We keep hearing from people who run hotel lobbies and co-working lounges. They want a wall-clock-sized table clock with four big mechanical seven-segment digits, where the segments really move and nothing glows. They run these places day and night, do their own repairs and hate sending things back. Plan on 2,000 a year at about $150 each.

Digits should be at least 120 mm tall, white on black, and a segment that's off should go dark for someone in front. Any change of time should finish within 5 seconds. It has to fit a shelf space 560 mm wide, 230 high and 60 deep, not counting the plug, and weigh no more than 1.8 kg so it ships with its supply in a 2 kg parcel. It gets its time over Wi-Fi, keeps it through a power cut, and guests can talk to it and hear an answer. Rooms run from 5 to 40 °C. Keep fingers and dust off the moving bits.

Supply is 12 V, 15 W at peak. Sites have different things lying around, so take a 5.5 x 2.1 mm barrel plug, a USB-C charger that offers 12 V at 18 W, or a bare two-wire cable. People shove plugs in hard, so count on 30 N. When one segment dies, a caretaker should be able to replace just that one on site with hand tools, in 20 minutes or so.

# The design

## Twenty-eight things that move all day

Four digits make 28 segments. The units-of-minutes digit works hardest: its lower left segment changes at eight of every ten minutes, which is 1,152 swings a day and about 420,000 a year. Something will wear out, so the moving unit must be cheap, identical everywhere but for its lead's length and the middle segment's shorter white, and replaceable alone.

One motor per digit with a stack of cams would need only four motors. But one worn follower would stop a whole digit, and the cams and followers are all special parts. I give each segment its own bought 9 g micro servo. It brings motor, gears, bearing and position control in one case, which suits the caretaker; the $150 price has yet to be worked out.

## Making a segment disappear

A segment could turn about its own middle line, but then the servo would have to sit in line with it, in view. Instead the hinge lies 14 mm behind the white face. The 12.2 mm wide servo case hides behind the 16 mm wide flap, and a quarter turn carries the flap aside and puts it on edge.

The flap and its arm are one black ABS moulding with a 1.2 mm blade. Only the face carries white film, 0.2 mm thick, so a turned flap shows a thin edge from the front. Segments lie 62 mm apart, which gives a digit of 78 x 140 mm. Flaps are 60.6 mm long with 1 mm between their bevelled ends.

The middle flap's points pass through the places of the two upper side flaps. Those two step aside by 50 degrees, the middle one turns, and they close again.

Behind a clear pane, turned flaps would still show white. From 1.5 m in front of the clock's middle it would be up to 1.3 mm on the outer digits' side flaps (16 x 120 / 1500), and from 30 degrees above up to 8 mm on flaps turned upward. So the pane's back is screen-printed black, with a window for each segment only where both viewers see it white. The side flaps' stray white then lies 6 mm beside the nearest window, and the top flap's 11 mm above its own.

The middle flap's white is 38 mm long. At full length its points would reach up to 8 mm into the side windows in a 1 or a 7; now it ends 2 mm short of them, and pane and carrier, with 0.8 each, can shift by 1.6 against each other. The colon lies 24 mm behind the print, where the two views of a dot share less than 2 mm, so each dot has a slot 28 mm high that takes in both.

## Torque and time

Flap, arm and film weigh about 1.6 g at a 14 mm lever: 0.0016 x 9.81 x 0.014 = 0.0002 N m. The servo is rated for 0.05 N m and stalls at 0.15, so a 9 g servo is ample and needs no further gearing. The same small load hangs on the servo's own output bearing. The arm sits straight on the 21-tooth spline, held by a 2 mm screw. Two stored end positions per servo take up the spline's 17 degree step.

At 500 degrees a second a quarter turn takes 0.18 s; I allow 0.2. The supply decides how many may move together. Two starting servos at 0.7 A and 26 resting at 6 mA draw 1.56 A at 5 V. With 0.7 A for the amplifier and 0.35 A at 3.3 V for logic that is 12.5 W, or 14.7 W at the input at about 85 % efficiency. A third servo would break both the 15 W and the servo rail's 2 A limit. So they move in pairs. If every flap moved and every upper pair stepped aside, that is 36 moves in 18 beats, or 3.6 s.

## Fitting it into the depth

With its shaft pointing forward and a bevel pair, the 29.7 mm tall servo would start at the hinge, 21.5 mm behind the front. Boards and ports behind it need 11.6 mm more, 63 mm in all. With the shaft parallel to the flap, the case ends 38.2 mm behind the front. The boards stand at 38.4 mm and the clock is 50 mm deep.

The flap's corner sweeps a radius of 16.1 mm and comes within 5.4 mm of the front. The pane's back lies at 3.3 mm, or 3.7 if it rests at the back of its groove, so the gap is 1.7 to 2.1 mm.

## Sheets in a ring of rails

A single moulded frame would need a tool half a metre wide. Four lengths of one aluminium extrusion, joined by four identical moulded corners, need one die and one small mould. The section holds grooves for the pane and the carrier, channels for the corners' tabs and a ledge for the back cover.

Pane and carrier are laser-cut acrylic, and the back cover is die-cut ABS with routed screw recesses. None needs a mould. All are 2 mm thick: 3 mm would add 0.32 kg and take the clock over 1.8 kg. The sheets grow more than aluminium, by about 0.5 mm over the pane's length for 20 degrees, so pane and carrier have 0.8 mm at each end and 1 mm at the top. A foam strip there presses them onto the bottom rail. Plastic front and back also leave a way out for the radio.

## Holding a servo without screws

At 56,000 a year, the flaps and servo holders earn moulds. Each holder is screwed behind a carrier window and takes the far end of the servo. The servo enters from the front, slides 1.3 mm along its axis and snaps in; the neighbouring flap's point is 1.4 mm away. That leaves 0.1 mm, no more than the holders' play, so the fit must be tried before release. The holders' posts also carry the controller and driver boards.

## A hard push on the plug

The ports sit on the controller board behind the colon, and the push runs through the holders into the carrier. Two acrylic strips are glued on edge behind it, 44.5 mm either side of the middle. The nearer takes about 19 N of the 30, a bending moment of 0.87 N m. At its weakest place a bridge of 2 x 2.9 mm works with the carrier 8.85 mm away: 870 / (5.8 x 8.85) = 17 MPa on average, against some 60 for acrylic. Local bending over the 19.5 mm arch, with its 1.5 mm corners, comes on top and is still to be calculated.

The same push would tip a loose clock. Two brackets of 50 x 3 mm aluminium bar lie under the bottom rail, held by its frame screws, which are 12 mm long there instead of 8. A shallow groove clears the corners, which stand 0.3 mm proud of the rail. Each bracket reaches 21.5 mm out beside the clock and takes one 4 mm wood screw, with 14 mm or more around it for a screwdriver. At 30 N each screw is pulled with 30 x 72 / 25 / 2 = 43 N, and in a wooden shelf it holds a few hundred.

## Wiring, sound and faults

Each servo lead loops round the case's foot and runs behind the holders to one of two identical driver boards. Only the output turns, so no lead crosses a moving joint. The loop stays 2.4 mm behind the flap.

The servo rail has its own switch and current monitor. A jam cuts that rail while the logic runs on. A coin cell keeps the clock chip going. The microphone sits in a lower corner of the back cover, 259 mm from the speaker.

## Building and repairing

Holders and stiffeners go on the carrier, then servos with their flaps, boards and plugs. The frame closes round the sheets, with the brackets under its bottom rail, and the cover goes on last. For any repair the two shelf screws come out first, and the brackets stay on the clock. Boards, plugs and cell are reached through the back.

For a servo, eight cover screws and four frame screws come out. The top rail lifts off with its corners, and the pane slides up. The new servo's two end positions must then be set against a jig. This is a U of 2 mm acrylic, 32 mm wide inside, that stands on the carrier. A shown flap lies flat against its bar, 24 mm up, and a turned one against its leg. The clock's own Wi-Fi page steps the servo until the flap lies flat, and stores the position. Neither jig nor page is in the model yet.

## Check against the brief

- Digit height: met, 137 mm of the flaps' 140 show through the print.
- White on black: met. Dark when off: met for someone 1.5 m in front, from the clock's own height up to 30 degrees above, since the print covers all the white that turned flaps would show there.
- Change of time: met, 3.6 s at most.
- Space: met, 543 x 210 x 50 mm with the brackets.
- Mass: met, 1.6 to 1.7 kg. The 2 kg parcel isn't shown: supply, jig, screws and box must be chosen to stay within the 0.3 kg left.
- Supply: all three inputs are there. 15 W is to be tested: the 14.7 W on paper hangs on the converters' 85 %.
- 30 N on a plug: to be tested, with the clock screwed to its shelf; loose, about 5 N at the ports' height tips it. The shelf screws, at 43 N each, have margin. The stiffener's arches await their sum, and a thicker bridge if it fails; glue seams and solder joints need proof.
- 5 to 40 °C: the sheets have room to grow; the servos are to be tested.
- Fingers: kept out, by the pane and 3 mm slots. Dust: to be tested, since the back has 3 mm vents, the holders have lead openings and the carrier has a 7 mm breather; if dust gets through, they need filters.
- Wi-Fi, voice and time through a power cut: provided for, to be tested.
- One segment replaced in 20 minutes: to be tested. Besides hand tools it takes the jig, so one is packed with every clock.
- $150: not costed. Bought servos, sheets without moulds, one rail section and repeated mouldings help, but the cost must be added up before moulds are ordered.

Some weak spots stay open. Servo life at 420,000 swings a year is unproven: an endurance run must come first, and a longer-lived servo if it fails. A press of about 6 N in the pane's middle bends it into the flaps' sweep, so the pane must be stiffer or stand further forward; the shelf has 10 mm of depth to spare. From 30 degrees to one side, a turned flap can show up to 8 mm of white where the print, cut for viewers in front, leaves it uncovered. From there the print also hides all but about 1.5 mm of each colon dot's width. The buyer has to say how far to the side it must read. Tipping I don't accept. The clock is slim: until its brackets are screwed down, about 1.9 N at the top edge tips it (1.6 x 9.81 x 25 / 210, with its mass at mid depth), and it can fall on a guest. So the two wood screws come in the box, and the instructions forbid using the clock without them. That rules out shelves of glass or stone. Whether the buyer can live with that is still to be asked; if not, the clock needs another hold. The brackets' hold has to be tested with 30 N at the ports before release.

design.py (build123d, millimetres) builds the pieces and their assembly, and ends with product, the parts list, where each made piece names the folder of its shop programs. Its other words: bodies: what moves as one, the first standing still; joins: how the copies of a body hold; joints: a tree, each at 0 in the pose drawn; flexible: thin and springy; cables: drawn only; order: each copy with the way it comes from, and how far; show: about six seconds of the product at work; yearly: how many are made in a year; spec: the ratings, loads, sizes and flows of such a product; drives: what moves each axis. Part 1 of 2:

FILE: design.py
"""A clock of four seven-segment digits. Each of the 28 segments is a flap that its own micro servo turns on edge."""

import math

from build123d import *


# ---- Frame. x runs along the clock, z up, y rearward from the front face; "inset" is measured in from a rail's outer face.
LENGTH, HEIGHT, DEPTH = 500, 207, 50
CORNER_R = 30
BORDER = 10
LONG_RAIL, SHORT_RAIL = LENGTH - 2 * CORNER_R, HEIGHT - 2 * CORNER_R
PROUD = 0.3  # the corners stand out from the rails, at the sides and in front
WALL, LIP = 1.6, 1
RAIL_R = 0.4
RIB, RIB_INSET, GUIDE_INSET = 1, 6, 3  # ribs beside the grooves, and the low one that guides a corner's tab
GROOVE_PLAY = 0.4
FRAME_SCREW_END, FRAME_SCREW_Y = 15, (10, 40)  # from the seam; from the front
FRAME_SCREW_D, FRAME_SCREW_L, FRAME_SCREW_HEAD, FRAME_SCREW_PITCH = 3, 8, 5.5, 1.1
FRAME_SCREW_HOLE, FRAME_SCREW_PILOT = 3.2, 2.4
HEAD_SINK = 0.1  # countersunk heads lie so far under the face
# Two brackets under the bottom rail share its frame screws. Each reaches out beside the clock, where a 4 mm wood screw holds it to the shelf.
BRACKET_T, BRACKET_END, BRACKET_R = 3, 7.5, 3
BRACKET_X, BRACKET_REACH = LONG_RAIL / 2 - FRAME_SCREW_END, 59  # the frame's screws, and from there to the shelf's
BRACKET_SCREW_L, SHELF_HOLE = 12, 4.5
BRACKET_GROOVE, BRACKET_GROOVE_W = 0.5, 8  # clears the corner, which stands out from the rail
BASE_Z = BRACKET_T - PROUD  # the corners' underside, above the shelf
MID_Z = BASE_Z + HEIGHT / 2
TAB_L, TAB_W, TAB_INSET, TAB_WALL, TAB_PLAY = 21.5, 9.8, 8.6, 1.2, 0.2  # the corners' tabs
TAB_RAMP, TAB_BOSS, TAB_WEB = 9.5, 6.2, 3.5
CORNER_INNER, CORNER_DEEP = CORNER_R - PROUD - WALL, CORNER_R - PROUD - TAB_INSET  # radii of a corner's wall and of its ribs
DRAFT, CORNER_DRAFT, POCKET_DRAFT = 1, 0.8, 0.6
SHUT_OFF = 3  # draft where a mould's cavity and core shut on each other
LEAD_IN, ROOT_R = 0.4, 0.4  # chamfers at mouths; radii in the mouldings' inside corners

# ---- Sheets. Pane and carrier stand on beads in the bottom rail's grooves, with room to grow at both ends and at the top.
SHEET, SHEET_MARGIN = 2, PROUD + WALL + RAIL_R
SHEET_ROOM, HEAD_ROOM = 0.8, 1  # at each end; at the top
SHEET_L, SHEET_H, SHEET_R = LENGTH - 2 * SHEET_MARGIN, HEIGHT - 2 * SHEET_MARGIN, CORNER_R - SHEET_MARGIN
STRIP_L, STRIP_T, STRIP_R = 160, 1.5, 0.5  # foam on the top edge of pane and carrier presses them onto the beads
PANE_Y = PROUD + LIP
PRINT_T = 0.02  # black ink on the pane's back
VIEW, VIEW_ANGLE = 1500, 30  # its windows suit two viewers so far in front: one level with the clock's middle, one so many degrees above
CARRIER_Y = 31.5
CARRIER_BACK = CARRIER_Y + SHEET
COVER_Y = DEPTH - SHEET
LEDGE = COVER_Y - FRAME_SCREW_Y[1] - TAB_W / 2 - TAB_PLAY  # carries the back cover and its threads
# The back cover slides under shoulder screws as it grows and shrinks. A narrow notch in the middle of each side keeps it centred.
COVER_L = SHEET_L - SHEET_ROOM
COVER_SCREW_INSET, COVER_SCREW_PITCH, COVER_SCREW_COUNT = 6.8, 185, 3
COVER_SCREW_D, COVER_SCREW_THREAD, COVER_SCREW_L, COVER_SCREW_HEAD = 2.5, 0.45, 4, 7  # M2.5
SHOULDER_D, COVER_PLAY, COVER_TRAVEL = 3.5, 0.1, 0.75
RECESS_W, RECESS = 10, 1  # sinks a screw's head into the cover
SHOULDER_L = SHEET - RECESS + COVER_PLAY
STIFFENER_X, STIFFENER_H, STIFFENER_Z = 44.5, 9.3, (BASE_Z + 19, BASE_Z + 196)  # on edge behind the carrier, against the push of a plug
STIFFENER_ROOM = 1.5  # lets a holder tilt out from under an arch
VENT_W, VENT_PITCH, PIN_HOLE = 3, 6.5, 3
PORT_PLAY = HEAD_ROOM + 0.5  # the carrier meets its rail before a port meets the cover
GRILLE_L, GRILLE_COUNT = 18, 7
VENT_L, VENT_COUNT, VENT_Z = 16, 7, (BASE_Z + 38, BASE_Z + 124)

# ---- Digits
DIGIT_X = (-165, -65, 65, 165)
PITCH = 62  # between parallel segments
FLAP_W, FLAP_GAP, FLAP_T = 16, 1, 1.2
FACE_T, FACE_MARGIN = 0.2, 0.1  # the white film by which a segment is read; back and edges are black, so that a turned flap is dark
MIDDLE_FACE_L = 38  # the middle flap's white ends short of the side segments' windows
FLAP_L = PITCH - FLAP_GAP * math.sqrt(2)
FLAP_Y, FLAP_REACH = 7.5, 14  # the shown face: behind the front, and ahead of its axis
AXIS_Y = FLAP_Y + FLAP_REACH
SWING, ASIDE = 90, 50  # shown to hidden; how far B and F give way to the middle flap
# letter: x and z from the digit's centre, upright or lying, and the way it hides (+1: right or up)
SEGMENTS = {
    "A": (0, PITCH, False, 1),
    "B": (PITCH / 2, PITCH / 2, True, 1),
    "C": (PITCH / 2, -PITCH / 2, True, 1),
    "D": (0, -PITCH, False, -1),
    "E": (-PITCH / 2, -PITCH / 2, True, -1),
    "F": (-PITCH / 2, PITCH / 2, True, -1),
    "G": (0, 0, False, 1),
}
DOT_D, DOT_PITCH, DOT_RISE, DOT_Y = 15, 40, 4, 27
DOT_T, DOT_CROWN = 1.2, 0.4
DOT_PEG, DOT_PEG_L, DOT_CORE, DOT_RIB, DOT_RIB_R = 5, 2.5, 3, 1.1, 4  # a hollow peg with four ribs that stand on the carrier
DOT_HOLE = DOT_PEG + 0.3
DOT_Z = [MID_Z + DOT_RISE + way * DOT_PITCH / 2 for way in (1, -1)]
BREATHER_D, BREATHER_Z = 7, BASE_Z + 22  # hole in the carrier, under the colon

# ---- Micro servo, 9 g class, bought with its case to these sizes within 0.1; heights from the underside of its ears
SERVO_L, SERVO_W, SERVO_UP, SERVO_DOWN = 22.8, 12.2, 6.8, 15.9
SERVO_AXIS = 6.1  # from the nearer end of the case
EAR_SPAN, EAR_T, EAR_PITCH, EAR_HOLE = 32.3, 2.5, 27.8, 2
COLLAR_D, COLLAR_H, GEAR_COVER_D = 11.6, 4, 5.6
SPLINE_D, SPLINE_ROOT, SPLINE_TEETH, SPLINE_H = 4.8, 4.3, 21, 3  # the 21-tooth micro servo spline
HORN_SCREW_L, HORN_HOLE_L = 5, 4.6
WIRE, LEAD_EXIT = 1.1, 4  # one wire of the flat lead; its outlet above the case's foot
SPLINE_TOP = SERVO_UP + COLLAR_H + SPLINE_H
SERVO_SHIFT = 4.5  # the ears, along the axis from the segment's middle
SERVO_FOOT = SERVO_SHIFT - SERVO_DOWN
LEAD_BEND = 3.5
LEAD_FOOT = SERVO_FOOT + LEAD_EXIT - 2 * LEAD_BEND  # where the lead runs rearward

# ---- The flap's arm
ARM_W, ARM_H, ARM_WALL, ARM_LIFT = 7.4, 4.2, 1.2, 0.5
ARM_SOCKET = SPLINE_H - ARM_LIFT
ARM_SHIFT = SERVO_SHIFT + SERVO_UP + COLLAR_H + ARM_LIFT
ARM_REACH = FLAP_REACH - FACE_T - FLAP_T
ARM_HOLE, ARM_RECESS_D, ARM_RECESS = 2.2, 4.6, 0.7

# ---- Window in the carrier, and the holder behind it; along the axis from the segment's middle
WINDOW_FOOT, WINDOW_HEAD, WINDOW_W, WINDOW_R, NOTCH_R = -15, 12.7, 15, 1.2, 1.7
SCREW_ACROSS, SCREW_ALONG = 12, -2
SCREW_D, SCREW_L, SCREW_PITCH, SCREW_HOLE, SCREW_PILOT = 2, 6, 0.9, 2.2, 1.6
SCREW_HEAD, WAFER_HEAD_H, PAN_HEAD_H = 4, 0.8, 1.6  # a hidden flap stands over a holder's screw
POST_ALONG, POST_D, POST_H = -5.3, 4.6, 4.9  # each post takes a board's screw close beside the holder's own
HOLDER_WALL, RIM_FOOT, SEAT_PLAY, RIM_PLAY = 1.2, -13.4, 0.1, 0.2
WING_L, WING_W, BRACE_ALONG, BRACE_T = 16.5, POST_D + 1, 1.7, 1.6  # a wing lies evenly under its post
WING_ALONG = (POST_ALONG + SCREW_ALONG) / 2
HOLDER_FLOOR = AXIS_Y + SERVO_L - SERVO_AXIS - CARRIER_BACK
HOLDER_H = HOLDER_FLOOR + HOLDER_WALL
POCKET_W, POCKET_Y = SERVO_W + 2 * SEAT_PLAY, -SEAT_PLAY  # the case lies against the wall at +y, which squares the flap
POCKET_HEAD = SERVO_SHIFT + SERVO_UP + SEAT_PLAY
EAR_FACE = SERVO_SHIFT + EAR_T + SEAT_PLAY
PEG_D, PEG_L, PEG_WALL_W = 1.85, 1.3, 7  # the rear ear slides over a peg
PEG_Z = HOLDER_FLOOR + (EAR_PITCH - SERVO_L) / 2
SERVO_SLIDE = PEG_L  # less than the gap between two flaps' points
EAR_SLOT = SERVO_SHIFT - SERVO_SLIDE - 0.3
# The wall at -y ends in a spring finger. Its pad presses the case to the other wall, and its barb drops in behind the case's foot.
FINGER_ROOT, FINGER_SLIT, FINGER_RAMP = -1.2, 1.4, 2
PAD_GRIP, PAD_L, BARB, BARB_PLAY = 0.25, 1.8, 0.9, 0.15
FINGER_Y, BARB_FACE = POCKET_Y - POCKET_W / 2, SERVO_FOOT - BARB_PLAY
PLUG_WAY = (-10.5, -4)  # opening in the floor, through which the servo's plug goes straight to the rear
LEAD_SLOT, LEAD_SLOT_L = WIRE - 0.1, 4.4  # in a hook that grips the lead and keeps its loop clear of the flap
HOLDER_FOOT = LEAD_FOOT - LEAD_SLOT / 2 - HOLDER_WALL

# ---- Boards, seen from the rear
BOARD_T, BOARD_R, BOARD_HOLE = 1.6, 2, 2.7
BOARD_Y = CARRIER_BACK + POST_H
BOARD_SCREW_Y = [way * PITCH / 2 + POST_ALONG for way in (1, -1)]
# Keyed wire connectors, JST XH and PH: pitch, width over the outer pins, height, mouth and back from the pins, body depth, pin, drill
XH = dict(pitch=2.5, ends=4.9, height=6.1, mouth=7.6, back=3.9, body=7, pin=0.64, drill=0.95)
PH = dict(pitch=2, ends=3.9, height=4.8, mouth=6.25, back=1.35, body=5.5, pin=0.5, drill=0.75)
SOCKET_WALL, PLUG_OUT, PLUG_GRIP, PIN_L = 0.7, 2.5, 0.04, 3.2
CONNECTORS = {"Servo": (XH, 3), "Link": (PH, 8), "Microphone": (PH, 5), "Speaker": (PH, 2)}

DRIVER_X = [(DIGIT_X[k] + DIGIT_X[k + 1]) / 2 for k in (0, 2)]
DRIVER_W, DRIVER_TOP, DRIVER_BOTTOM = 22, 70, -78
DRIVER_HOLES = [(way * (DRIVER_X[1] - DIGIT_X[2] - PITCH / 2 - SCREW_ACROSS), y) for way in (-1, 1) for y in BOARD_SCREW_Y]
SOCKET_X = 4.9
SOCKET_ROWS = {"top": 62, "far upper": 50, "near upper": 9, "middle": -2, "far lower": -13, "near lower": -53, "bottom": -64}
# reference: kind, x, y and turn of each socket; unturned, its mouth looks down
DRIVER_SOCKETS = {f"J{k + 1}": ("Servo", way * SOCKET_X, y, way * 90) for k, (way, y) in enumerate((way, y) for way in (-1, 1) for y in SOCKET_ROWS.values())}
DRIVER_SOCKETS["J15"] = ("Link", 0, DRIVER_BOTTOM + PH["mouth"], 0)

MAIN_W, MAIN_TOP, MAIN_BOTTOM = 52, 48, -53
MAIN_HOLES = [(way * (DIGIT_X[2] - PITCH / 2 - SCREW_ACROSS), y) for way in (-1, 1) for y in BOARD_SCREW_Y]
MAIN_SOCKETS = {
    "J4": ("Link", 16, MAIN_BOTTOM + PH["mouth"], 0),
    "J5": ("Link", -16, MAIN_BOTTOM + PH["mouth"], 0),
    "J6": ("Microphone", 0, MAIN_BOTTOM + PH["mouth"], 0),
    "J7": ("Speaker", -MAIN_W / 2 + PH["mouth"], 8, -90),
}
PORT_Y, PORT_PITCH = -34, 13
JACK_AT, USB_AT, TERMINAL_AT = [(k * PORT_PITCH, PORT_Y) for k in (-1, 0, 1)]
JACK_W, JACK_H, JACK_BORE, JACK_PIN, JACK_DEEP, JACK_LEGS = 10, 10, 6, 2, 9, 7  # for a 5.5 x 2.1 barrel plug
USB_L, USB_W, USB_H = 8.94, 3.26, 10  # USB Type-C receptacle shell
USB_LEGS, USB_LEG_HOLE = (4.8, 4.3), 0.7
TERMINAL_L, TERMINAL_W, TERMINAL_H, TERMINAL_PITCH = 9, 7.2, 9.2, 3.81
PORT_LEG_HOLE, PORT_R = 1.2, 1.5
PORT_WINDOWS = [(at, length + 2 * PORT_PLAY, width + 2 * PORT_PLAY) for at, length, width in ((JACK_AT, JACK_W, JACK_W), (TERMINAL_AT, TERMINAL_L, TERMINAL_W))]
BUTTONS = {"SW1": (17, 33), "SW2": (-17, 33)}  # boot and reset, behind pin holes

CELL_AT, CELL_D, CELL_H, CELL_POLE = (11.8, 12.8), 12.5, 2, 9.8  # CR1220
RETAINER_W, RETAINER_L, RETAINER_H, RETAINER_T, RETAINER_FEET, RETAINER_GRIP = 13.2, 12, 3.2, 0.25, 18.9, 0.3  # Keystone 3000

MIC_X, MIC_Z = 205, BASE_Z + 22  # inside the back cover, over a sound hole far from the speaker
MIC_L, MIC_W, MIC_OFFSET, MIC_PORT, MIC_PAD_T, MIC_PAD_HOLE = 28, 18, -5, 0.5, 2, 4
MIC_SOCKETS = {"J1": ("Microphone", MIC_OFFSET - MIC_L / 2 + PH["mouth"], 0, -90)}
COVER_PIN_HOLES = [*BUTTONS.values(), (-MIC_X, MIC_Z - MID_Z)]

SPEAKER_L, SPEAKER_W, SPEAKER_H, SPEAKER_R, SPEAKER_Z = 70, 30, 12, 3, BASE_Z + 180
CONE_L, CONE_W = 44, 22
SPEAKER_PAD_T, GASKET_T, GASKET_W = 1.5, 1.5, 3.5
GASKET_HOLE = (CONE_L + 1, CONE_W + 1)
SLOT_ROWS = [(SPEAKER_Z, GRILLE_COUNT, GRILLE_L), *[(z, VENT_COUNT, VENT_L) for z in VENT_Z]]

# ---- Wiring
LEAD_Y, LEAD_FRONT = 45, SERVO_AXIS + LEAD_BEND
LINK_D, LINK_BEND, LINK_Z, LINK_Y = 3.6, 11, BASE_Z + 12, CARRIER_BACK + 3.5
MIC_LEAD_D, MIC_LEAD_BEND, MIC_LEAD_Y = 2.4, 7.5, 46
CLIP_X, CLIP_L, CLIP_W, CLIP_T = (-88, -46, 46, 88), 10, 11, 1


def slope(degrees):
    return math.tan(math.radians(degrees))


def span(x0, x1, width):
    """A rectangle from x0 to x1, centred across."""
    with Locations(((x0 + x1) / 2, 0)):
        Rectangle(x1 - x0, width)


def serration(play=0):
    """Corners of the servo spline's outline."""
    steps = 2 * SPLINE_TEETH
    radii = (SPLINE_D / 2 + play, SPLINE_ROOT / 2 + play)
    return [(radii[k % 2] * math.cos(k * math.tau / steps), radii[k % 2] * math.sin(k * math.tau / steps)) for k in range(steps)]


def cover_screw_xs():
    return [(k - (COVER_SCREW_COUNT - 1) / 2) * COVER_SCREW_PITCH for k in range(COVER_SCREW_COUNT)]


def cover_screw_places():
    """In the back cover's plane, from its middle; the y of each points out to the nearest edge."""
    inset = PROUD + COVER_SCREW_INSET
    along = [Rot(0, 0, turn) * Pos(x, HEIGHT / 2 - inset) for turn in (0, 180) for x in cover_screw_xs()]
    return along + [Rot(0, 0, turn) * Pos(0, LENGTH / 2 - inset) for turn in (90, 270)]


def notch_width(place):
    in_middle = min(abs(place.position.X), abs(place.position.Y)) < 1
    return SHOULDER_D + 2 * (COVER_PLAY if in_middle else COVER_TRAVEL)


def pin_spots(kind):
    family, poles = CONNECTORS[kind]
    return [((k - (poles - 1) / 2) * family["pitch"], 0) for k in range(poles)]


def socket_spot(socket, height=0):
    _, x, y, turn = socket
    return Location((x, y, height), (0, 0, turn))


# ---------------------------------------------------------------- frame

def rail_section():
    """The extruded section: x rearward, y inward."""
    front_tab = FRAME_SCREW_Y[0] - TAB_W / 2 - TAB_PLAY, FRAME_SCREW_Y[0] + TAB_W / 2 + TAB_PLAY
    legs = [
        (PROUD, PANE_Y, BORDER - PROUD),  # front lip
        (PANE_Y + SHEET + GROOVE_PLAY, front_tab[0], RIB_INSET),  # behind the pane
        (front_tab[1], front_tab[1] + RIB, GUIDE_INSET),  # behind a corner's tab
        (CARRIER_Y - RIB, CARRIER_Y, RIB_INSET),  # before the carrier
        (CARRIER_BACK + GROOVE_PLAY, CARRIER_BACK + GROOVE_PLAY + RIB, RIB_INSET),  # behind the carrier
        (COVER_Y - LEDGE, COVER_Y, BORDER - PROUD),  # under the back cover
    ]
    with BuildSketch() as section:
        with Locations((PROUD, 0)):
            Rectangle(DEPTH - PROUD, WALL, align=(Align.MIN, Align.MIN))
        for start, end, inset in legs:
            with Locations((start, 0)):
                Rectangle(end - start, inset, align=(Align.MIN, Align.MIN))
        fillet(section.vertices(), RAIL_R)
        with Locations(*[(y + (SHEET + GROOVE_PLAY) / 2, WALL) for y in (PANE_Y, CARRIER_Y)]):  # beads
            Circle(RAIL_R)
    return section.sketch


def rail_screw_spots(length):
    return [(way * (length / 2 - FRAME_SCREW_END), y) for way in (-1, 1) for y in FRAME_SCREW_Y]


def rail(length, cover_screws):
    """Along x, its outer face on z = 0."""
    section = Plane.YZ * rail_section()
    with BuildPart() as bar:
        extrude(section, amount=length / 2, both=True)
        with Locations(*[Location((x, y, 0), (180, 0, 0)) for x, y in rail_screw_spots(length)]):
            CounterSinkHole(FRAME_SCREW_HOLE / 2, FRAME_SCREW_HEAD / 2 + HEAD_SINK, WALL + 1, counter_sink_angle=90)
        with Locations(*[Location((x, COVER_Y - LEDGE / 2, COVER_SCREW_INSET), (90, 0, 0)) for x in cover_screws]):
            Hole(COVER_SCREW_D / 2, LEDGE)
    return bar.part


def make_long_rail():
    return rail(LONG_RAIL, cover_screw_xs())


def make_short_rail():
    return rail(SHORT_RAIL, [0])


def make_corner():
    """A quarter turn about z, which runs rearward, with two tabs for each rail."""
    inner, deep = CORNER_INNER, CORNER_DEEP
    lean, lip_lean = slope(CORNER_DRAFT) * (inner - deep), slope(CORNER_DRAFT) * BORDER
    ribs = [y + way * (TAB_W - TAB_WALL) / 2 for y in FRAME_SCREW_Y for way in (-1, 1)]
    half = TAB_WALL / 2
    with BuildSketch(Plane.XZ) as rib_section:
        for z in ribs:
            Polygon((inner, z - half), (inner, z + half), (deep, z + half - lean), (deep, z - half + lean), align=None)
    with BuildPart() as tabs:
        extrude(rib_section.sketch, amount=TAB_L, dir=(0, -1, 0))
        for z in FRAME_SCREW_Y:
            with BuildSketch(Plane.XY.offset(z)):  # the body between two ribs, ramped up to the corner's wall
                Polygon((inner + half, TAB_RAMP / 3), (deep, -TAB_RAMP), (deep, -TAB_L), (inner, -TAB_L), (inner, 0), (inner + half, 0), align=None)
            extrude(amount=(TAB_W - TAB_WALL) / 2, both=True)
        tip = tabs.faces().filter_by(Plane.XZ).group_by(Axis.Y)[0]
        chamfer(tip.edges(), LEAD_IN)
        for z in FRAME_SCREW_Y:
            floor, end, wide = deep + TAB_WALL, -TAB_L + TAB_WALL + LEAD_IN, TAB_W - 2 * TAB_WALL
            with BuildSketch(Plane.YZ.offset(inner)):  # cored from the rail's side
                with Locations((0, z)):
                    span(end, -TAB_WALL / 2, wide)
            with BuildSketch(Plane.YZ.offset(floor)):
                with Locations((0, z)):
                    span(end + lean, -TAB_RAMP - half, wide - 2 * lean)
            loft(mode=Mode.SUBTRACT)
            with BuildSketch(Plane.YZ.offset(floor)):
                with Locations((-FRAME_SCREW_END, z)):
                    Circle(TAB_BOSS / 2)
                    Rectangle(TAB_WEB, TAB_W - TAB_WALL)
            extrude(amount=inner - floor, taper=CORNER_DRAFT)
            with Locations(Location((inner, -FRAME_SCREW_END, z), (0, 90, 0))):
                CounterSinkHole(FRAME_SCREW_PILOT / 2, FRAME_SCREW_HOLE / 2, TAB_INSET, counter_sink_angle=90)
    with BuildPart() as corner:
        with BuildSketch(Plane.XZ) as section:
            Polygon((CORNER_R, 0), (CORNER_R, DEPTH), (inner, DEPTH), (inner, PANE_Y), (CORNER_R - BORDER, PANE_Y - lip_lean), (CORNER_R - BORDER, lip_lean), align=None)
            add(rib_section.sketch_local)
            fillet([v for v in section.vertices() if abs(v.X - inner) < 0.01 and v.Y < DEPTH - 1], ROOT_R)
        revolve(axis=Axis.Z, revolution_arc=90)
        add(tabs.part)
        mirror(tabs.part, about=Plane((0, 0, 0), z_dir=(1, -1, 0)))
    return corner.part


def make_shelf_bracket():
    """x outward from the frame's screws, y across, its top on z = 0."""
    with BuildPart() as bracket:
        with BuildSketch():
            with Locations((BRACKET_REACH / 2, 0)):
                RectangleRounded(BRACKET_REACH + 2 * BRACKET_END, DEPTH, BRACKET_R)
            with Locations((BRACKET_REACH, 0)):
                Circle(SHELF_HOLE / 2, mode=Mode.SUBTRACT)
        extrude(amount=-BRACKET_T)
        with BuildSketch():
            span(FRAME_SCREW_END - 1, FRAME_SCREW_END - 1 + BRACKET_GROOVE_W, DEPTH + 1)
        extrude(amount=-BRACKET_GROOVE, mode=Mode.SUBTRACT)
        with Locations(*[Location((0, y - DEPTH / 2, -BRACKET_T), (180, 0, 0)) for y in FRAME_SCREW_Y]):
            CounterSinkHole(FRAME_SCREW_HOLE / 2, FRAME_SCREW_HEAD / 2 + HEAD_SINK, BRACKET_T + 1, counter_sink_angle=90)
    return bracket.part


def sheet_outline():
    with Locations((0, -HEAD_ROOM / 2)):
        RectangleRounded(SHEET_L - 2 * SHEET_ROOM, SHEET_H - HEAD_ROOM, SHEET_R)


def make_pane():
    with BuildPart() as pane:
        with BuildSketch():
            sheet_outline()
        extrude(amount=SHEET)
    return pane.part


def view_through(depth):
    """For a thing at that depth: its scale on the pane's back, and how far up the higher viewer sees it there."""
    scale = (VIEW + PANE_Y + SHEET) / (VIEW + depth)
    return scale, VIEW * slope(VIEW_ANGLE) * (1 - scale)


def make_pane_print():
    """As seen from the front. A segment's window is clear only where both viewers see it white; a dot's takes in both views."""
    scale, lift = view_through(FLAP_Y)
    dot_scale, dot_lift = view_through(DOT_Y)
    tip, side_half = FLAP_L / 2 - lift / 2, FLAP_W / 2 - FACE_MARGIN
    with BuildPart() as ink:
        with BuildSketch():
            sheet_outline()
            for digit in DIGIT_X:
                for letter, (x, z, upright, _) in SEGMENTS.items():
                    with Locations(Location((scale * (digit + x), scale * z + lift / 2, 0), (0, 0, 90 if upright else 0))):
                        if letter == "G":
                            Rectangle(MIDDLE_FACE_L, 2 * side_half - lift, mode=Mode.SUBTRACT)
                        else:
                            Polygon(*hexagon(tip, side_half if upright else side_half - lift / 2), align=None, mode=Mode.SUBTRACT)
            with Locations(*[(0, dot_scale * (z - MID_Z) + dot_lift / 2) for z in DOT_Z]):
                SlotCenterToCenter(dot_lift, DOT_D, rotation=90, mode=Mode.SUBTRACT)
        extrude(amount=PRINT_T)
    return ink.part


def make_carrier():
    """As seen from the front."""
    with BuildSketch() as window:
        span(WINDOW_FOOT, WINDOW_HEAD, WINDOW_W)
        fillet(window.vertices(), WINDOW_R)
        with Locations((WINDOW_FOOT, 0)):
            Circle(NOTCH_R)
        with Locations((SCREW_ALONG, -SCREW_ACROSS), (SCREW_ALONG, SCREW_ACROSS)):
            Circle(SCREW_HOLE / 2)
    with BuildPart() as carrier:
        with BuildSketch():
            sheet_outline()
            with Locations(*[Location((digit + x, z), 90 if upright else 180) for digit in DIGIT_X for x, z, upright, _ in SEGMENTS.values()]):
                add(window.sketch, mode=Mode.SUBTRACT)
            with Locations(*[(0, z - MID_Z) for z in DOT_Z]):
                Circle(DOT_HOLE / 2, mode=Mode.SUBTRACT)
            with Locations((0, BREATHER_Z - MID_Z)):
                Circle(BREATHER_D / 2, mode=Mode.SUBTRACT)
        extrude(amount=SHEET)
    return carrier.part


def make_edge_strip():
    with BuildPart() as strip:
        with BuildSketch():
            RectangleRounded(STRIP_L, SHEET, STRIP_R)
        extrude(amount=STRIP_T)
    return strip.part


def cover_outline():
    """With a notch for each screw's shoulder."""
    with BuildSketch() as outline:
        RectangleRounded(COVER_L, SHEET_H, SHEET_R)
        for place in cover_screw_places():
            with Locations(place * Pos(0, -SHOULDER_D / 2 - COVER_TRAVEL)):
                RectangleRounded(notch_width(place), 2 * RECESS_W, PORT_R, align=(Align.CENTER, Align.MIN), mode=Mode.SUBTRACT)
    return outline.sketch


def make_back_cover():
    """As seen from the rear."""
    outline = cover_outline()
    with BuildPart() as cover:
        with BuildSketch():
            add(outline)
            for z, count, length in SLOT_ROWS:
                with Locations((0, z - MID_Z)):
                    with GridLocations(VENT_PITCH, 0, count, 1):
                        SlotOverall(length, VENT_W, rotation=90, mode=Mode.SUBTRACT)
            for at, length, width in PORT_WINDOWS:
                with Locations(at):
                    RectangleRounded(length, width, PORT_R, mode=Mode.SUBTRACT)
            with Locations(USB_AT):
                SlotOverall(USB_L + 2 * PORT_PLAY, USB_W + 2 * PORT_PLAY, rotation=90, mode=Mode.SUBTRACT)
            with Locations(*COVER_PIN_HOLES):
                Circle(PIN_HOLE / 2, mode=Mode.SUBTRACT)
        extrude(amount=SHEET)
        with BuildSketch(Plane.XY.offset(SHEET)):
            with Locations(*[place * Pos(0, RECESS_W / 2) for place in cover_screw_places()]):
                SlotCenterToCenter(RECESS_W, RECESS_W, rotation=90)
        extrude(amount=-RECESS, mode=Mode.SUBTRACT)
    return cover.part


def make_stiffener():
    """x upward from the clock's middle, y rearward from the carrier's back. Two arches bridge the holders' wings."""
    with BuildPart() as stiffener:
        with BuildSketch():
            with Locations((-MID_Z, STIFFENER_H / 2)):
                span(*STIFFENER_Z, STIFFENER_H)
            with Locations(*[(way * PITCH / 2 + WING_ALONG, 0) for way in (-1, 1)]):
                RectangleRounded(WING_L + 2 * STIFFENER_ROOM, 2 * (POST_H + STIFFENER_ROOM), 1.5, mode=Mode.SUBTRACT)
        extrude(amount=SHEET)
    return stiffener.part


# ---------------------------------------------------------------- one segment

def holder_body():
    """The holder's outer block, before its pocket is sunk."""
    with BuildPart() as block:
        with BuildSketch() as plan:
            with Locations((0, POCKET_Y)):
                span(HOLDER_FOOT, POCKET_HEAD + HOLDER_WALL, POCKET_W + 2 * HOLDER_WALL)
            fillet(plan.vertices().group_by(Axis.X)[-1], HOLDER_WALL)
        extrude(amount=HOLDER_H, taper=DRAFT)
        draft(block.faces().sort_by(Axis.X)[0], Plane.XY.offset(HOLDER_FLOOR), SHUT_OFF)  # the open end
    return block.part


def holder_pilots():
    return [(x, way * SCREW_ACROSS) for x in (SCREW_ALONG, POST_ALONG) for way in (-1, 1)]


def holder_finger():
    """As moulded. It is lower than the posts, so that it can spring aside under a board."""
    lean, flare, tip = slope(DRAFT) * HOLDER_FLOOR, slope(POCKET_DRAFT) * HOLDER_FLOOR, BARB_FACE - HOLDER_WALL
    with BuildPart() as finger:
        for z, outside, inside in ((0, 0, flare), (HOLDER_FLOOR, lean, 0)):
            with BuildSketch(Plane.XY.offset(z)):
                with Locations((0, FINGER_Y - (HOLDER_WALL - outside + inside) / 2)):
                    span(tip - lean + outside, FINGER_ROOT, HOLDER_WALL - outside - inside)
        loft()
        for start, length, rise in ((BARB_FACE, PAD_L, PAD_GRIP), (tip, HOLDER_WALL, BARB)):  # pad and barb, ramped from the mouth
            top, root = rise - SERVO_W / 2, FINGER_Y - lean
            with BuildSketch(Plane.YZ.offset(start)):
                Polygon((root, 0), (top, FINGER_RAMP), (top, HOLDER_FLOOR), (root, HOLDER_FLOOR), align=None)
            extrude(amount=length, dir=(1, 0, 0))
    return finger.part


def make_servo_holder():
    """x along the servo's axis, z rearward from the carrier's back."""
    block, finger = holder_body(), holder_finger()
    beyond = HOLDER_FOOT - 1
    with BuildPart() as holder:
        add(block)
        with BuildSketch() as rim:  # pilots in the window
            span(RIM_FOOT, WINDOW_HEAD - RIM_PLAY, WINDOW_W - 2 * RIM_PLAY)
            fillet(rim.vertices().group_by(Axis.X)[-1], WINDOW_R - RIM_PLAY)
        extrude(amount=-SHEET)
        with BuildSketch():  # wings
            with Locations((WING_ALONG, 0)):
                RectangleRounded(WING_L, 2 * SCREW_ACROSS + WING_W, WING_W / 2)
        extrude(amount=HOLDER_WALL)
        with BuildSketch():  # posts
            with Locations((WING_ALONG, -SCREW_ACROSS), (WING_ALONG, SCREW_ACROSS)):
                SlotCenterToCenter(SCREW_ALONG - POST_ALONG, POST_D)
        extrude(amount=POST_H, taper=DRAFT)
        wings = holder.faces().filter_by(Plane.XY).filter_by_position(Axis.Z, HOLDER_WALL - 0.01, HOLDER_WALL + 0.01)
        fillet([e for wing in wings for e in (*wing.inner_wires()[0].edges(), min(wing.edges(), key=lambda e: abs(e.center().Y)))], ROOT_R)
        with BuildSketch():  # a brace from each post to its wall
            with Locations((0, -SCREW_ACROSS), (0, SCREW_ACROSS)):
                span(SCREW_ALONG, BRACE_ALONG + BRACE_T / 2, BRACE_T)
            with Locations((BRACE_ALONG, 0)):
                Rectangle(BRACE_T, 2 * SCREW_ACROSS)
        extrude(amount=POST_H - LEAD_IN, taper=DRAFT)
        for z, flare in ((HOLDER_FLOOR, 0), (-SHEET, slope(POCKET_DRAFT) * (HOLDER_FLOOR + SHEET))):  # pocket, open toward the lead
            with BuildSketch(Plane.XY.offset(z)):
                with Locations((0, POCKET_Y)):
                    span(beyond, POCKET_HEAD + flare, POCKET_W + 2 * flare)
        loft(mode=Mode.SUBTRACT)
        mouth = holder.edges().group_by(Axis.Z)[0].filter_by(Axis.X).sort_by(Axis.Y)[1:-1]
        chamfer(mouth, 0.3)
        fillet(holder.edges().filter_by(Axis.X).filter_by_position(Axis.Z, HOLDER_FLOOR - 0.01, HOLDER_FLOOR + 0.01), ROOT_R)
        with BuildSketch():  # room for the finger, with a round-ended slit on each side of it
            with Locations((0, FINGER_Y - HOLDER_WALL / 2)):
                span(beyond, FINGER_ROOT, HOLDER_WALL + 2 * FINGER_SLIT)
            with Locations((FINGER_ROOT, FINGER_Y + FINGER_SLIT / 2), (FINGER_ROOT, FINGER_Y - HOLDER_WALL - FINGER_SLIT / 2)):
                Circle(FINGER_SLIT / 2 - 0.1)
        extrude(amount=HOLDER_H, both=True, mode=Mode.SUBTRACT)
        with BuildSketch(Plane.XY.offset(HOLDER_FLOOR)):  # through the floor: the ear's slot, the plug's way, and the hook's slot
            with Locations((0, POCKET_Y)):
                span(EAR_SLOT, EAR_FACE, POCKET_W)
                span(*PLUG_WAY, POCKET_W)
            with Locations((0, -(LEAD_SLOT_L + POCKET_W / 2) / 2)):
                span(beyond, PLUG_WAY[0], POCKET_W / 2)
            with Locations((LEAD_FOOT, -LEAD_IN)):
                Rectangle(LEAD_SLOT, LEAD_SLOT_L)
            with Locations((LEAD_FOOT, -LEAD_SLOT_L / 2)):
                RegularPolygon(LEAD_SLOT / 2 + LEAD_IN, 4)
        extrude(amount=HOLDER_WALL, both=True, mode=Mode.SUBTRACT)
        add(finger)
        with BuildSketch(Plane.XY.offset(HOLDER_H)):  # wall that carries the peg
            span(EAR_FACE, EAR_FACE + HOLDER_WALL, PEG_WALL_W)
        extrude(amount=PEG_Z + PEG_D / 2 + LEAD_IN - HOLDER_H)
        with BuildSketch(Plane.YZ.offset(EAR_FACE)):
            with Locations((0, PEG_Z)):
                Circle(PEG_D / 2)
        extrude(amount=-PEG_L)
        chamfer(holder.edges(Select.LAST).filter_by(GeomType.CIRCLE).sort_by(Axis.X)[0], 0.3)
        with Locations(*[(x, y, POST_H) for x, y in holder_pilots()]):
            Hole(SCREW_PILOT / 2)
        ends = [e for e in holder.edges().filter_by(GeomType.CIRCLE) if abs(e.radius - SCREW_PILOT / 2) < 0.01]
        chamfer(ends, 0.3)
    return holder.part


def hexagon(tip, side):
    shoulder = tip - side
    return [(-tip, 0), (-shoulder, -side), (shoulder, -side), (tip, 0), (shoulder, side), (-shoulder, side)]


def flap_corners(margin=0):
    return hexagon(FLAP_L / 2 - margin * math.sqrt(2), FLAP_W / 2 - margin)


def make_flap():
    """Blade and arm in one moulding, so that the spline alone squares the segment. z along the servo's axis, x toward the viewer."""
    hub, root = ARM_W / 2, ARM_W / 2 + slope(DRAFT) * ARM_REACH
    underside = Plane.XY.offset(ARM_SHIFT)
    with BuildPart() as flap:
        with BuildSketch(Plane.YZ.offset(ARM_REACH)):  # blade
            Polygon(*[(across, along) for along, across in reversed(flap_corners())], align=None)
        extrude(amount=FLAP_T)
        with BuildSketch(underside):  # arm
            Circle(hub)
            Polygon((0, -hub), (ARM_REACH, -root), (ARM_REACH, root), (0, hub), align=None)
        extrude(amount=ARM_H)
        fillet(flap.faces().filter_by(Plane.YZ).sort_by(Axis.X)[0].inner_wires()[0].edges(), ROOT_R)
        with BuildSketch(underside):
            Polygon(*serration(0.02), align=None)
        extrude(amount=ARM_SOCKET, mode=Mode.SUBTRACT)
        with Locations(underside):
            Cone(SPLINE_D / 2 + 0.15, SPLINE_D / 2 + 0.15 - 2 * LEAD_IN, 2 * LEAD_IN, align=(Align.CENTER, Align.CENTER, Align.MIN), mode=Mode.SUBTRACT)
        with Locations((0, 0, ARM_SHIFT + ARM_H)):
            CounterBoreHole(ARM_HOLE / 2, ARM_RECESS_D / 2, ARM_RECESS, ARM_H)
        with BuildSketch(underside) as hollow:
            span(hub + 0.1, ARM_REACH - ARM_WALL, ARM_W - 2 * ARM_WALL)
            fillet(hollow.vertices(), 0.6)
        extrude(amount=ARM_H - ARM_WALL, taper=DRAFT, mode=Mode.SUBTRACT)
        fillet(flap.edges(Select.LAST).group_by(Axis.Z)[-1], ROOT_R)
    return flap.part


def make_flap_face():
    """Self-adhesive film. Its shown side lies on z = 0, its length along x."""
    with BuildPart() as face:
        with BuildSketch():
            Polygon(*flap_corners(FACE_MARGIN), align=None)
        extrude(amount=FACE_T)
    return face.part


def make_middle_face():
    """The same film for a middle flap, with square ends."""
    with BuildPart() as face:
        with BuildSketch():
            Rectangle(MIDDLE_FACE_L, FLAP_W - 2 * FACE_MARGIN)
        extrude(amount=FACE_T)
    return face.part


def make_colon_dot():
    """Its crown lies on z = 0."""
    seat, under = CARRIER_Y - DOT_Y, DOT_CROWN + DOT_T
    end, lean = seat + DOT_PEG_L, slope(DRAFT)
    with BuildPart() as dot:
        with BuildSketch(Plane.XZ):
            with BuildLine():
                TangentArc((0, 0), (DOT_D / 2, DOT_CROWN), tangent=(1, 0))
                Polyline(
                    (DOT_D / 2, DOT_CROWN), (DOT_D / 2, under), (DOT_PEG / 2 + lean * (seat - under), under),
                    (DOT_PEG / 2, seat), (DOT_PEG / 2, end - LEAD_IN), (DOT_PEG / 2 - LEAD_IN / 2, end),
                    (DOT_CORE / 2, end), (DOT_CORE / 2 - lean * (end - under), under), (0, under), (0, 0),
                )
            make_face()
        revolve(axis=Axis.Z)
        with BuildSketch(Plane.XY.offset(under)):
            with PolarLocations(0, 4):
                span(DOT_CORE / 2 + LEAD_IN, DOT_RIB_R, DOT_RIB)
        extrude(amount=seat - under, taper=DRAFT)
    return dot.part


def make_servo_case():
    middle = SERVO_AXIS - SERVO_L / 2
    with BuildPart() as case:
        with Locations((middle, 0, (SERVO_UP - SERVO_DOWN) / 2)):
            Box(SERVO_L, SERVO_W, SERVO_UP + SERVO_DOWN)
        fillet(case.edges().filter_by(Axis.Z), 0.6)
        for z in (3.6, -10.2):  # seams between cap, middle and foot
            with BuildSketch(Plane.XY.offset(z)):
                with Locations((middle, 0)):
                    Rectangle(SERVO_L + 1, SERVO_W + 1)
                    Rectangle(SERVO_L - 0.5, SERVO_W - 0.5, mode=Mode.SUBTRACT)
            extrude(amount=0.25, mode=Mode.SUBTRACT)
        with BuildSketch():
            with Locations((middle, 0)):
                RectangleRounded(EAR_SPAN, SERVO_W, 1)
                with GridLocations(EAR_PITCH, 0, 2, 1):
                    Circle(EAR_HOLE / 2, mode=Mode.SUBTRACT)
        extrude(amount=EAR_T)
        with BuildSketch(Plane.XY.offset(SERVO_UP)):
            Circle(COLLAR_D / 2)
            with Locations((-6.6, 0)):
                Circle(GEAR_COVER_D / 2)
        extrude(amount=COLLAR_H)
        with Locations((0, 0, SERVO_UP + COLLAR_H)):
            Hole(SPLINE_D / 2 + 0.05, 2)
        with Locations((SERVO_AXIS, 0, LEAD_EXIT - SERVO_DOWN)):
            Box(3, 3 * WIRE + 0.6, WIRE + 0.6, mode=Mode.SUBTRACT)
    return case.part


def make_servo_output():
    with BuildPart() as output:
        with BuildSketch(Plane.XY.offset(SERVO_UP + COLLAR_H - 2)):
            Circle(SPLINE_D / 2)
        extrude(amount=2.3)
        with BuildSketch(Plane.XY.offset(SPLINE_TOP)):
            Polygon(*serration(-0.01), align=None)
        extrude(amount=-SPLINE_H)
        with Locations((0, 0, SPLINE_TOP)):
            Hole(SCREW_PILOT / 2, HORN_HOLE_L)
    return output.part


# ---------------------------------------------------------------- screws

def cross_recess(top, across):
    with BuildPart() as cross:
        for plane in (Plane.XZ, Plane.YZ):
            with BuildSketch(plane):
                Polygon((-across / 2, top), (-across / 8, top - across * 0.4), (across / 8, top - across * 0.4), (across / 2, top), align=None)
            extrude(amount=across / 9, both=True)
    return cross.part


def plastics_screw(length, head_h):
    """Thread-forming, with a blunt end."""
    r, recess = SCREW_D / 2, cross_recess(head_h, SCREW_D)
    with BuildPart() as screw:
        with BuildSketch(Plane.XZ):
            Polygon((0, -length), (r - 0.25, -length), (r, 0.25 - length), (r, 0), (SCREW_HEAD / 2, 0), (SCREW_HEAD / 2, head_h), (0, head_h), align=None)
        revolve(axis=Axis.Z)
        fillet(screw.edges().group_by(Axis.Z)[-1].filter_by(GeomType.CIRCLE), head_h * 0.55)
        add(recess, mode=Mode.SUBTRACT)
    return screw.part


def countersunk_screw(d, length, head):
    r, recess = d / 2, cross_recess(0, d)
    with BuildPart() as screw:
        with BuildSketch(Plane.XZ):
            Polygon((0, -length), (r - 0.25, -length), (r, 0.25 - length), (r, r - head / 2), (head / 2, 0), (0, 0), align=None)
        revolve(axis=Axis.Z)
        add(recess, mode=Mode.SUBTRACT)
    return screw.part


def make_holder_screw():
    return plastics_screw(SCREW_L, WAFER_HEAD_H)


def make_horn_screw():
    return plastics_screw(HORN_SCREW_L, PAN_HEAD_H)


def make_frame_screw():
    return countersunk_screw(FRAME_SCREW_D, FRAME_SCREW_L, FRAME_SCREW_HEAD)


def make_bracket_screw():
    return countersunk_screw(FRAME_SCREW_D, BRACKET_SCREW_L, FRAME_SCREW_HEAD)


def make_cover_screw():
    """Its shoulder seats on the rail, and its head lies loosely over the cover."""
    r, head, recess = COVER_SCREW_D / 2, SHOULDER_L + WAFER_HEAD_H, cross_recess(SHOULDER_L + WAFER_HEAD_H, COVER_SCREW_D)
    with BuildPart() as screw:
        with BuildSketch(Plane.XZ):
            Polygon(
                (0, -COVER_SCREW_L), (r - 0.25, -COVER_SCREW_L), (r, 0.25 - COVER_SCREW_L), (r, 0), (SHOULDER_D / 2, 0),
                (SHOULDER_D / 2, SHOULDER_L), (COVER_SCREW_HEAD / 2, SHOULDER_L), (COVER_SCREW_HEAD / 2, head), (0, head), align=None,
            )
        revolve(axis=Axis.Z)
        fillet(screw.edges().group_by(Axis.Z)[-1].filter_by(GeomType.CIRCLE), ROOT_R)
        add(recess, mode=Mode.SUBTRACT)
    return screw.part



def socket_holes(sockets):
    for socket in sockets.values():
        with Locations(socket_spot(socket)):
            with Locations(*pin_spots(socket[0])):
                Circle(CONNECTORS[socket[0]][0]["drill"] / 2, mode=Mode.SUBTRACT)


def make_driver_board():
    with BuildPart() as board:
        with BuildSketch():
            with Locations((0, (DRIVER_TOP + DRIVER_BOTTOM) / 2)):
                RectangleRounded(DRIVER_W, DRIVER_TOP - DRIVER_BOTTOM, BOARD_R)
            with Locations(*DRIVER_HOLES):
                Circle(BOARD_HOLE / 2, mode=Mode.SUBTRACT)
            socket_holes(DRIVER_SOCKETS)
        extrude(amount=BOARD_T)
    return board.part


def make_controller_board():
    with BuildPart() as board:
        with BuildSketch():
            with Locations((0, (MAIN_TOP + MAIN_BOTTOM) / 2)):
                RectangleRounded(MAIN_W, MAIN_TOP - MAIN_BOTTOM, BOARD_R)
            with Locations(*MAIN_HOLES):
                Circle(BOARD_HOLE / 2, mode=Mode.SUBTRACT)
            socket_holes(MAIN_SOCKETS)
            for at, pitch in ((JACK_AT, JACK_LEGS), (TERMINAL_AT, TERMINAL_PITCH)):
                with Locations(at):
                    with GridLocations(pitch, 0, 2, 1):
                        Circle(PORT_LEG_HOLE / 2, mode=Mode.SUBTRACT)
            with Locations(Location(USB_AT, 90)):
                with GridLocations(*USB_LEGS, 2, 2):
                    Circle(USB_LEG_HOLE / 2, mode=Mode.SUBTRACT)
        extrude(amount=BOARD_T)
    return board.part


def mic_outline():
    with Locations((MIC_OFFSET, 0)):
        RectangleRounded(MIC_L, MIC_W, BOARD_R)


def make_microphone_board():
    with BuildPart() as board:
        with BuildSketch():
            mic_outline()
            Circle(MIC_PORT / 2, mode=Mode.SUBTRACT)
            socket_holes(MIC_SOCKETS)
        extrude(amount=BOARD_T)
    return board.part


def mic_pin_slot():
    """Length and width of the pad's opening for the socket's pins."""
    return 2 * pin_spots("Microphone")[-1][0] + PIN_HOLE, PIN_HOLE


def make_microphone_pad():
    with BuildPart() as pad:
        with BuildSketch():
            mic_outline()
            Circle(MIC_PAD_HOLE / 2, mode=Mode.SUBTRACT)
            with Locations(socket_spot(MIC_SOCKETS["J1"])):
                SlotOverall(*mic_pin_slot(), mode=Mode.SUBTRACT)
        extrude(amount=MIC_PAD_T)
    return pad.part


def make_speaker_pad():
    with BuildPart() as pad:
        with BuildSketch():
            RectangleRounded(SPEAKER_L, SPEAKER_W, SPEAKER_R)
        extrude(amount=SPEAKER_PAD_T)
    return pad.part


def make_speaker_gasket():
    with BuildPart() as gasket:
        with BuildSketch():
            RectangleRounded(*(size + 2 * GASKET_W for size in GASKET_HOLE), SPEAKER_R + GASKET_W)
            RectangleRounded(*GASKET_HOLE, SPEAKER_R, mode=Mode.SUBTRACT)
        extrude(amount=GASKET_T)
    return gasket.part


def make_speaker():
    with BuildPart() as speaker:
        with BuildSketch():
            RectangleRounded(SPEAKER_L, SPEAKER_W, SPEAKER_R)
        extrude(amount=SPEAKER_H)
        with BuildSketch(Plane.XY.offset(SPEAKER_H)):  # cone
            SlotOverall(CONE_L, CONE_W)
        extrude(amount=-3, taper=55, mode=Mode.SUBTRACT)
        with BuildSketch(Plane.XY.offset(SPEAKER_H - 3)):  # dust cap
            SlotOverall(CONE_L / 2, CONE_W / 2)
        extrude(amount=1.2, taper=50)
    return speaker.part


def plug_face(kind):
    """Width and height of a plug, and of the room for it in its socket."""
    family, poles = CONNECTORS[kind]
    return (poles - 1) * family["pitch"] + family["ends"] - 2 * SOCKET_WALL, family["height"] - 2 * SOCKET_WALL


def wire_socket(kind):
    """A side-entry header. Its pins stand on the x axis and its mouth looks toward -y."""
    family = CONNECTORS[kind][0]
    (wide, high), mouth, pin = plug_face(kind), -family["mouth"], family["pin"]
    rear, middle = mouth + family["body"], family["height"] / 2
    face = Plane.XZ.offset(-mouth)
    with BuildPart() as socket:
        with BuildSketch(face):
            with Locations((0, middle)):
                Rectangle(wide + 2 * SOCKET_WALL, family["height"])
        extrude(amount=-family["body"])
        with BuildSketch(face):
            with Locations((0, middle)):
                Rectangle(wide, high)
            with Locations((0, family["height"] - SOCKET_WALL)):  # keyway
                Rectangle(family["pitch"], 2 * SOCKET_WALL)
        extrude(amount=-(family["body"] - 1.5), mode=Mode.SUBTRACT)
        with BuildSketch():  # feet
            with Locations((0, (rear + family["back"]) / 2)):
                with GridLocations(wide + SOCKET_WALL, 0, 2, 1):
                    Rectangle(SOCKET_WALL, family["back"] - rear)
        extrude(amount=middle)
        for x, _ in pin_spots(kind):
            with BuildSketch(Plane.YZ.offset(x)):
                Polygon((-pin / 2, -PIN_L), (pin / 2, -PIN_L), (pin / 2, middle + pin / 2), (rear, middle + pin / 2), (rear, middle - pin / 2), (-pin / 2, middle - pin / 2), align=None)
            extrude(amount=pin / 2, both=True)
    return socket.part


def wire_plug(kind):
    """The crimp housing, where it sits in its socket."""
    family = CONNECTORS[kind][0]
    (wide, high), middle = plug_face(kind), family["height"] / 2
    face = Plane.XZ.offset(family["mouth"])
    with BuildPart() as plug:
        with BuildSketch(face):
            with Locations((0, middle)):
                Rectangle(wide + PLUG_GRIP, high + PLUG_GRIP)
        extrude(amount=-(family["body"] - 1.5))
        chamfer(plug.edges().group_by(Axis.Y)[-1], 0.3)
        with BuildSketch(face):  # key
            with Locations((0, family["height"] - SOCKET_WALL)):
                Rectangle(family["pitch"] - 0.2, SOCKET_WALL * 1.6)
        extrude(amount=-(family["body"] - 2))
        with BuildSketch(face):  # grip
            with Locations((0, middle)):
                Rectangle(wide + SOCKET_WALL, high)
        extrude(amount=PLUG_OUT)
        with BuildSketch(face.offset(PLUG_OUT)):  # the wires' ways in
            with Locations(*[(x, middle) for x, _ in pin_spots(kind)]):
                Rectangle(family["pitch"] - 0.5, high - 1.2)
        extrude(amount=-1.5, mode=Mode.SUBTRACT)
    return plug.part


def make_servo_socket():
    return wire_socket("Servo")


def make_servo_plug():
    return wire_plug("Servo")


def make_link_socket():
    return wire_socket("Link")


def make_link_plug():
    return wire_plug("Link")


def make_microphone_socket():
    return wire_socket("Microphone")


def make_microphone_plug():
    return wire_plug("Microphone")


def make_speaker_socket():
    return wire_socket("Speaker")


def make_speaker_plug():
    return wire_plug("Speaker")


def make_power_jack():
    with BuildPart() as jack:
        with BuildSketch():
            RectangleRounded(JACK_W, JACK_W, 0.8)
        extrude(amount=JACK_H)
        with BuildSketch(Plane.XY.offset(JACK_H)):
            Circle(JACK_BORE / 2)
        extrude(amount=-JACK_DEEP, mode=Mode.SUBTRACT)
        with BuildSketch():
            Circle(JACK_PIN / 2)
        extrude(amount=JACK_H - 1.5)
        with BuildSketch():
            with GridLocations(JACK_LEGS, 0, 2, 1):
                Circle(PORT_LEG_HOLE / 2 - 0.1)
        extrude(amount=-PIN_L)
    return jack.part


def make_usb_socket():
    with BuildPart() as usb:
        with BuildSketch():
            SlotOverall(USB_L, USB_W)
        extrude(amount=USB_H)
        with BuildSketch(Plane.XY.offset(USB_H)):
            SlotOverall(8.34, 2.56)
        extrude(amount=-6.2, mode=Mode.SUBTRACT)
        with BuildSketch():  # tongue
            Rectangle(6.69, 0.7)
        extrude(amount=USB_H - 1.5)
        with BuildSketch():  # the shell's feet
            with GridLocations(USB_LEGS[0], 0, 2, 1):
                Rectangle(USB_LEG_HOLE, USB_LEGS[1] + USB_LEG_HOLE)
        extrude(amount=0.4)
        with BuildSketch():
            with GridLocations(*USB_LEGS, 2, 2):
                Circle(USB_LEG_HOLE / 2 - 0.1)
        extrude(amount=-BOARD_T)
    return usb.part


def make_terminal_block():
    with BuildPart() as block:
        with BuildSketch():
            RectangleRounded(TERMINAL_L, TERMINAL_W, 0.8)
        extrude(amount=TERMINAL_H)
        with BuildSketch(Plane.XY.offset(TERMINAL_H)):  # wire entries and release slots
            with GridLocations(TERMINAL_PITCH, 0, 2, 1):
                with Locations((0, -1.4)):
                    Circle(1.4)
                with Locations((0, 1.8)):
                    Rectangle(2.6, 1.6)
        extrude(amount=-7, mode=Mode.SUBTRACT)
        with BuildSketch():
            with GridLocations(TERMINAL_PITCH, 0, 2, 1):
                Circle(PORT_LEG_HOLE / 2 - 0.1)
        extrude(amount=-PIN_L)
    return block.part


def make_cell():
    """Its minus pole lies on z = 0."""
    with BuildPart() as cell:
        with BuildSketch(Plane.XY.offset(0.3)):
            Circle(CELL_D / 2)
        extrude(amount=CELL_H - 0.3)
        fillet(cell.edges().filter_by(GeomType.CIRCLE), 0.4)
        with BuildSketch():
            Circle(CELL_POLE / 2)
        extrude(amount=0.3)
    return cell.part


def make_cell_retainer():
    """The cell slides in from -y to the stop. Two springs, drawn free, press it onto the board's minus pad."""
    t, top, stop = RETAINER_T, RETAINER_H - RETAINER_T, CELL_D / 2 + 0.2
    with BuildPart() as retainer:
        with BuildSketch(Plane.XY.offset(top)):  # roof
            with Locations((0, stop + t - RETAINER_L / 2)):
                Rectangle(RETAINER_W, RETAINER_L)
            with GridLocations(4.4, 0, 2, 1):
                Rectangle(2.6, 6, mode=Mode.SUBTRACT)
        extrude(amount=t)
        with BuildSketch():  # sides and stop
            with GridLocations(RETAINER_W - t, 0, 2, 1):
                Rectangle(t, 7)
            with Locations((0, stop + t / 2)):
                Rectangle(8, t)
        extrude(amount=top)
        with BuildSketch():  # feet
            Rectangle(RETAINER_FEET, 3.2)
            Rectangle(RETAINER_W, 3.2, mode=Mode.SUBTRACT)
        extrude(amount=t)
        low = CELL_H - RETAINER_GRIP
        for x in (-2.2, 2.2):  # springs
            with BuildSketch(Plane.YZ.offset(x)):
                Polygon((-3, top), (1, low), (2.4, low + 0.5), (2.4, low + 0.5 + t), (1, low + t), (-3, top + t), align=None)
            extrude(amount=0.9, both=True)
    return retainer.part


def make_cable_clip():
    """Self-adhesive, for a cable along x."""
    rise, bore = LINK_Y - CARRIER_BACK, LINK_D / 2 + 0.5
    with BuildPart() as clip:
        with BuildSketch():
            RectangleRounded(CLIP_L, CLIP_W, 1.5)
        extrude(amount=CLIP_T)
        with BuildSketch(Plane.YZ):
            with Locations((0, rise)):
                Circle(bore + CLIP_T)
                Circle(bore, mode=Mode.SUBTRACT)
            with Locations((0, rise + bore)):
                Rectangle(LINK_D * 0.7, 3 * CLIP_T, mode=Mode.SUBTRACT)
        extrude(amount=CLIP_L / 4, both=True)
    return clip.part


# ---------------------------------------------------------------- places

def to_front(x, y, z):
    """z looks at the viewer, y up."""
    return Location(Plane((x, y, z), x_dir=(1, 0, 0), z_dir=(0, -1, 0)))


def to_rear(x, y, z):
    """z looks rearward, y up."""
    return Location(Plane((x, y, z), x_dir=(-1, 0, 0), z_dir=(0, 1, 0)))

def point(place, x=0, y=0, z=0):
    return (place * Pos(x, y, z)).position


def heading(place, x, y, z):
    return point(place, x, y, z) - point(place)


# Each segment's own frame, on its axis at the flap's middle: z toward the servo's output, x toward the viewer.
UNITS = {
    f"{k + 1}{letter}": Location(Plane((digit + x, AXIS_Y, MID_Z + z), x_dir=(0, -1, 0), z_dir=(0, 0, 1) if upright else (-1, 0, 0)))
    for k, digit in enumerate(DIGIT_X)
    for letter, (x, z, upright, _) in SEGMENTS.items()
}
NUMBER = {name: k + 1 for k, name in enumerate(UNITS)}
FACES = {name: f"Middle face-{name[0]}" if name[1] == "G" else f"Flap face-{k + 1 - int(name[0])}" for name, k in NUMBER.items()}
REARWARD = Location(Plane((0, 0, 0), x_dir=(0, 0, 1), z_dir=(-1, 0, 0)))
HOLDERS = [unit * Pos(AXIS_Y - CARRIER_BACK, 0, 0) * REARWARD for unit in UNITS.values()]
HOLDER_SCREWS = [holder * Location((SCREW_ALONG, way * SCREW_ACROSS, -SHEET), (180, 0, 0)) for holder in HOLDERS for way in (-1, 1)]


def side(turn, half):
    return Location((0, 0, MID_Z), (0, turn, 0)) * Pos(0, 0, PROUD - half)


LONG_RAILS = [side(0, HEIGHT / 2), side(180, HEIGHT / 2)]  # bottom, top
SHORT_RAILS = [side(90, LENGTH / 2), side(270, LENGTH / 2)]  # left, right
CORNERS = [  # lower left, lower right, upper left, upper right
    to_rear(across * LONG_RAIL / 2, 0, MID_Z + up * SHORT_RAIL / 2) * Rot(0, 0, turn)
    for across, up, turn in ((-1, -1, 270), (1, -1, 180), (-1, 1, 0), (1, 1, 90))
]
BRACKETS = [LONG_RAILS[0] * Location((way * BRACKET_X, DEPTH / 2, 0), (0, 0, 90 - 90 * way)) for way in (-1, 1)]
BRACKET_SCREWS = [place * Location((0, y - DEPTH / 2, HEAD_SINK - BRACKET_T), (180, 0, 0)) for place in BRACKETS for y in FRAME_SCREW_Y]
FRAME_SCREWS = [  # top, left, right; the bottom rail has the brackets' screws
    place * Location((x, y, HEAD_SINK), (180, 0, 0))
    for places, length in ((LONG_RAILS[1:], LONG_RAIL), (SHORT_RAILS, SHORT_RAIL))
    for place in places
    for x, y in rail_screw_spots(length)
]
STIFFENERS = [Location(Plane((way * STIFFENER_X + SHEET / 2, CARRIER_BACK, MID_Z), x_dir=(0, 0, 1), z_dir=(-1, 0, 0))) for way in (-1, 1)]
COVER = to_rear(0, COVER_Y, MID_Z)
MAIN = to_rear(0, BOARD_Y, MID_Z)
DRIVERS = [to_rear(x, BOARD_Y, MID_Z) for x in DRIVER_X]
MIC = to_front(MIC_X, COVER_Y - MIC_PAD_T, MIC_Z)
CELL = MAIN * Pos(*CELL_AT, BOARD_T)
STRIPS = [Pos(0, y + SHEET / 2, BASE_Z + HEIGHT - SHEET_MARGIN - HEAD_ROOM) for y in (CARRIER_Y, PANE_Y)]
SPEAKER = to_rear(0, CARRIER_BACK + SPEAKER_PAD_T, SPEAKER_Z)
BOARDS = {
    "Controller board-1": (MAIN, MAIN_SOCKETS),
    "Driver board-1": (DRIVERS[0], DRIVER_SOCKETS),
    "Driver board-2": (DRIVERS[1], DRIVER_SOCKETS),
    "Microphone board-1": (MIC, MIC_SOCKETS),
}
BOARD_SCREWS = [board * Pos(x, y, BOARD_T) for board, holes in ((MAIN, MAIN_HOLES), *((d, DRIVER_HOLES) for d in DRIVERS)) for x, y in holes]
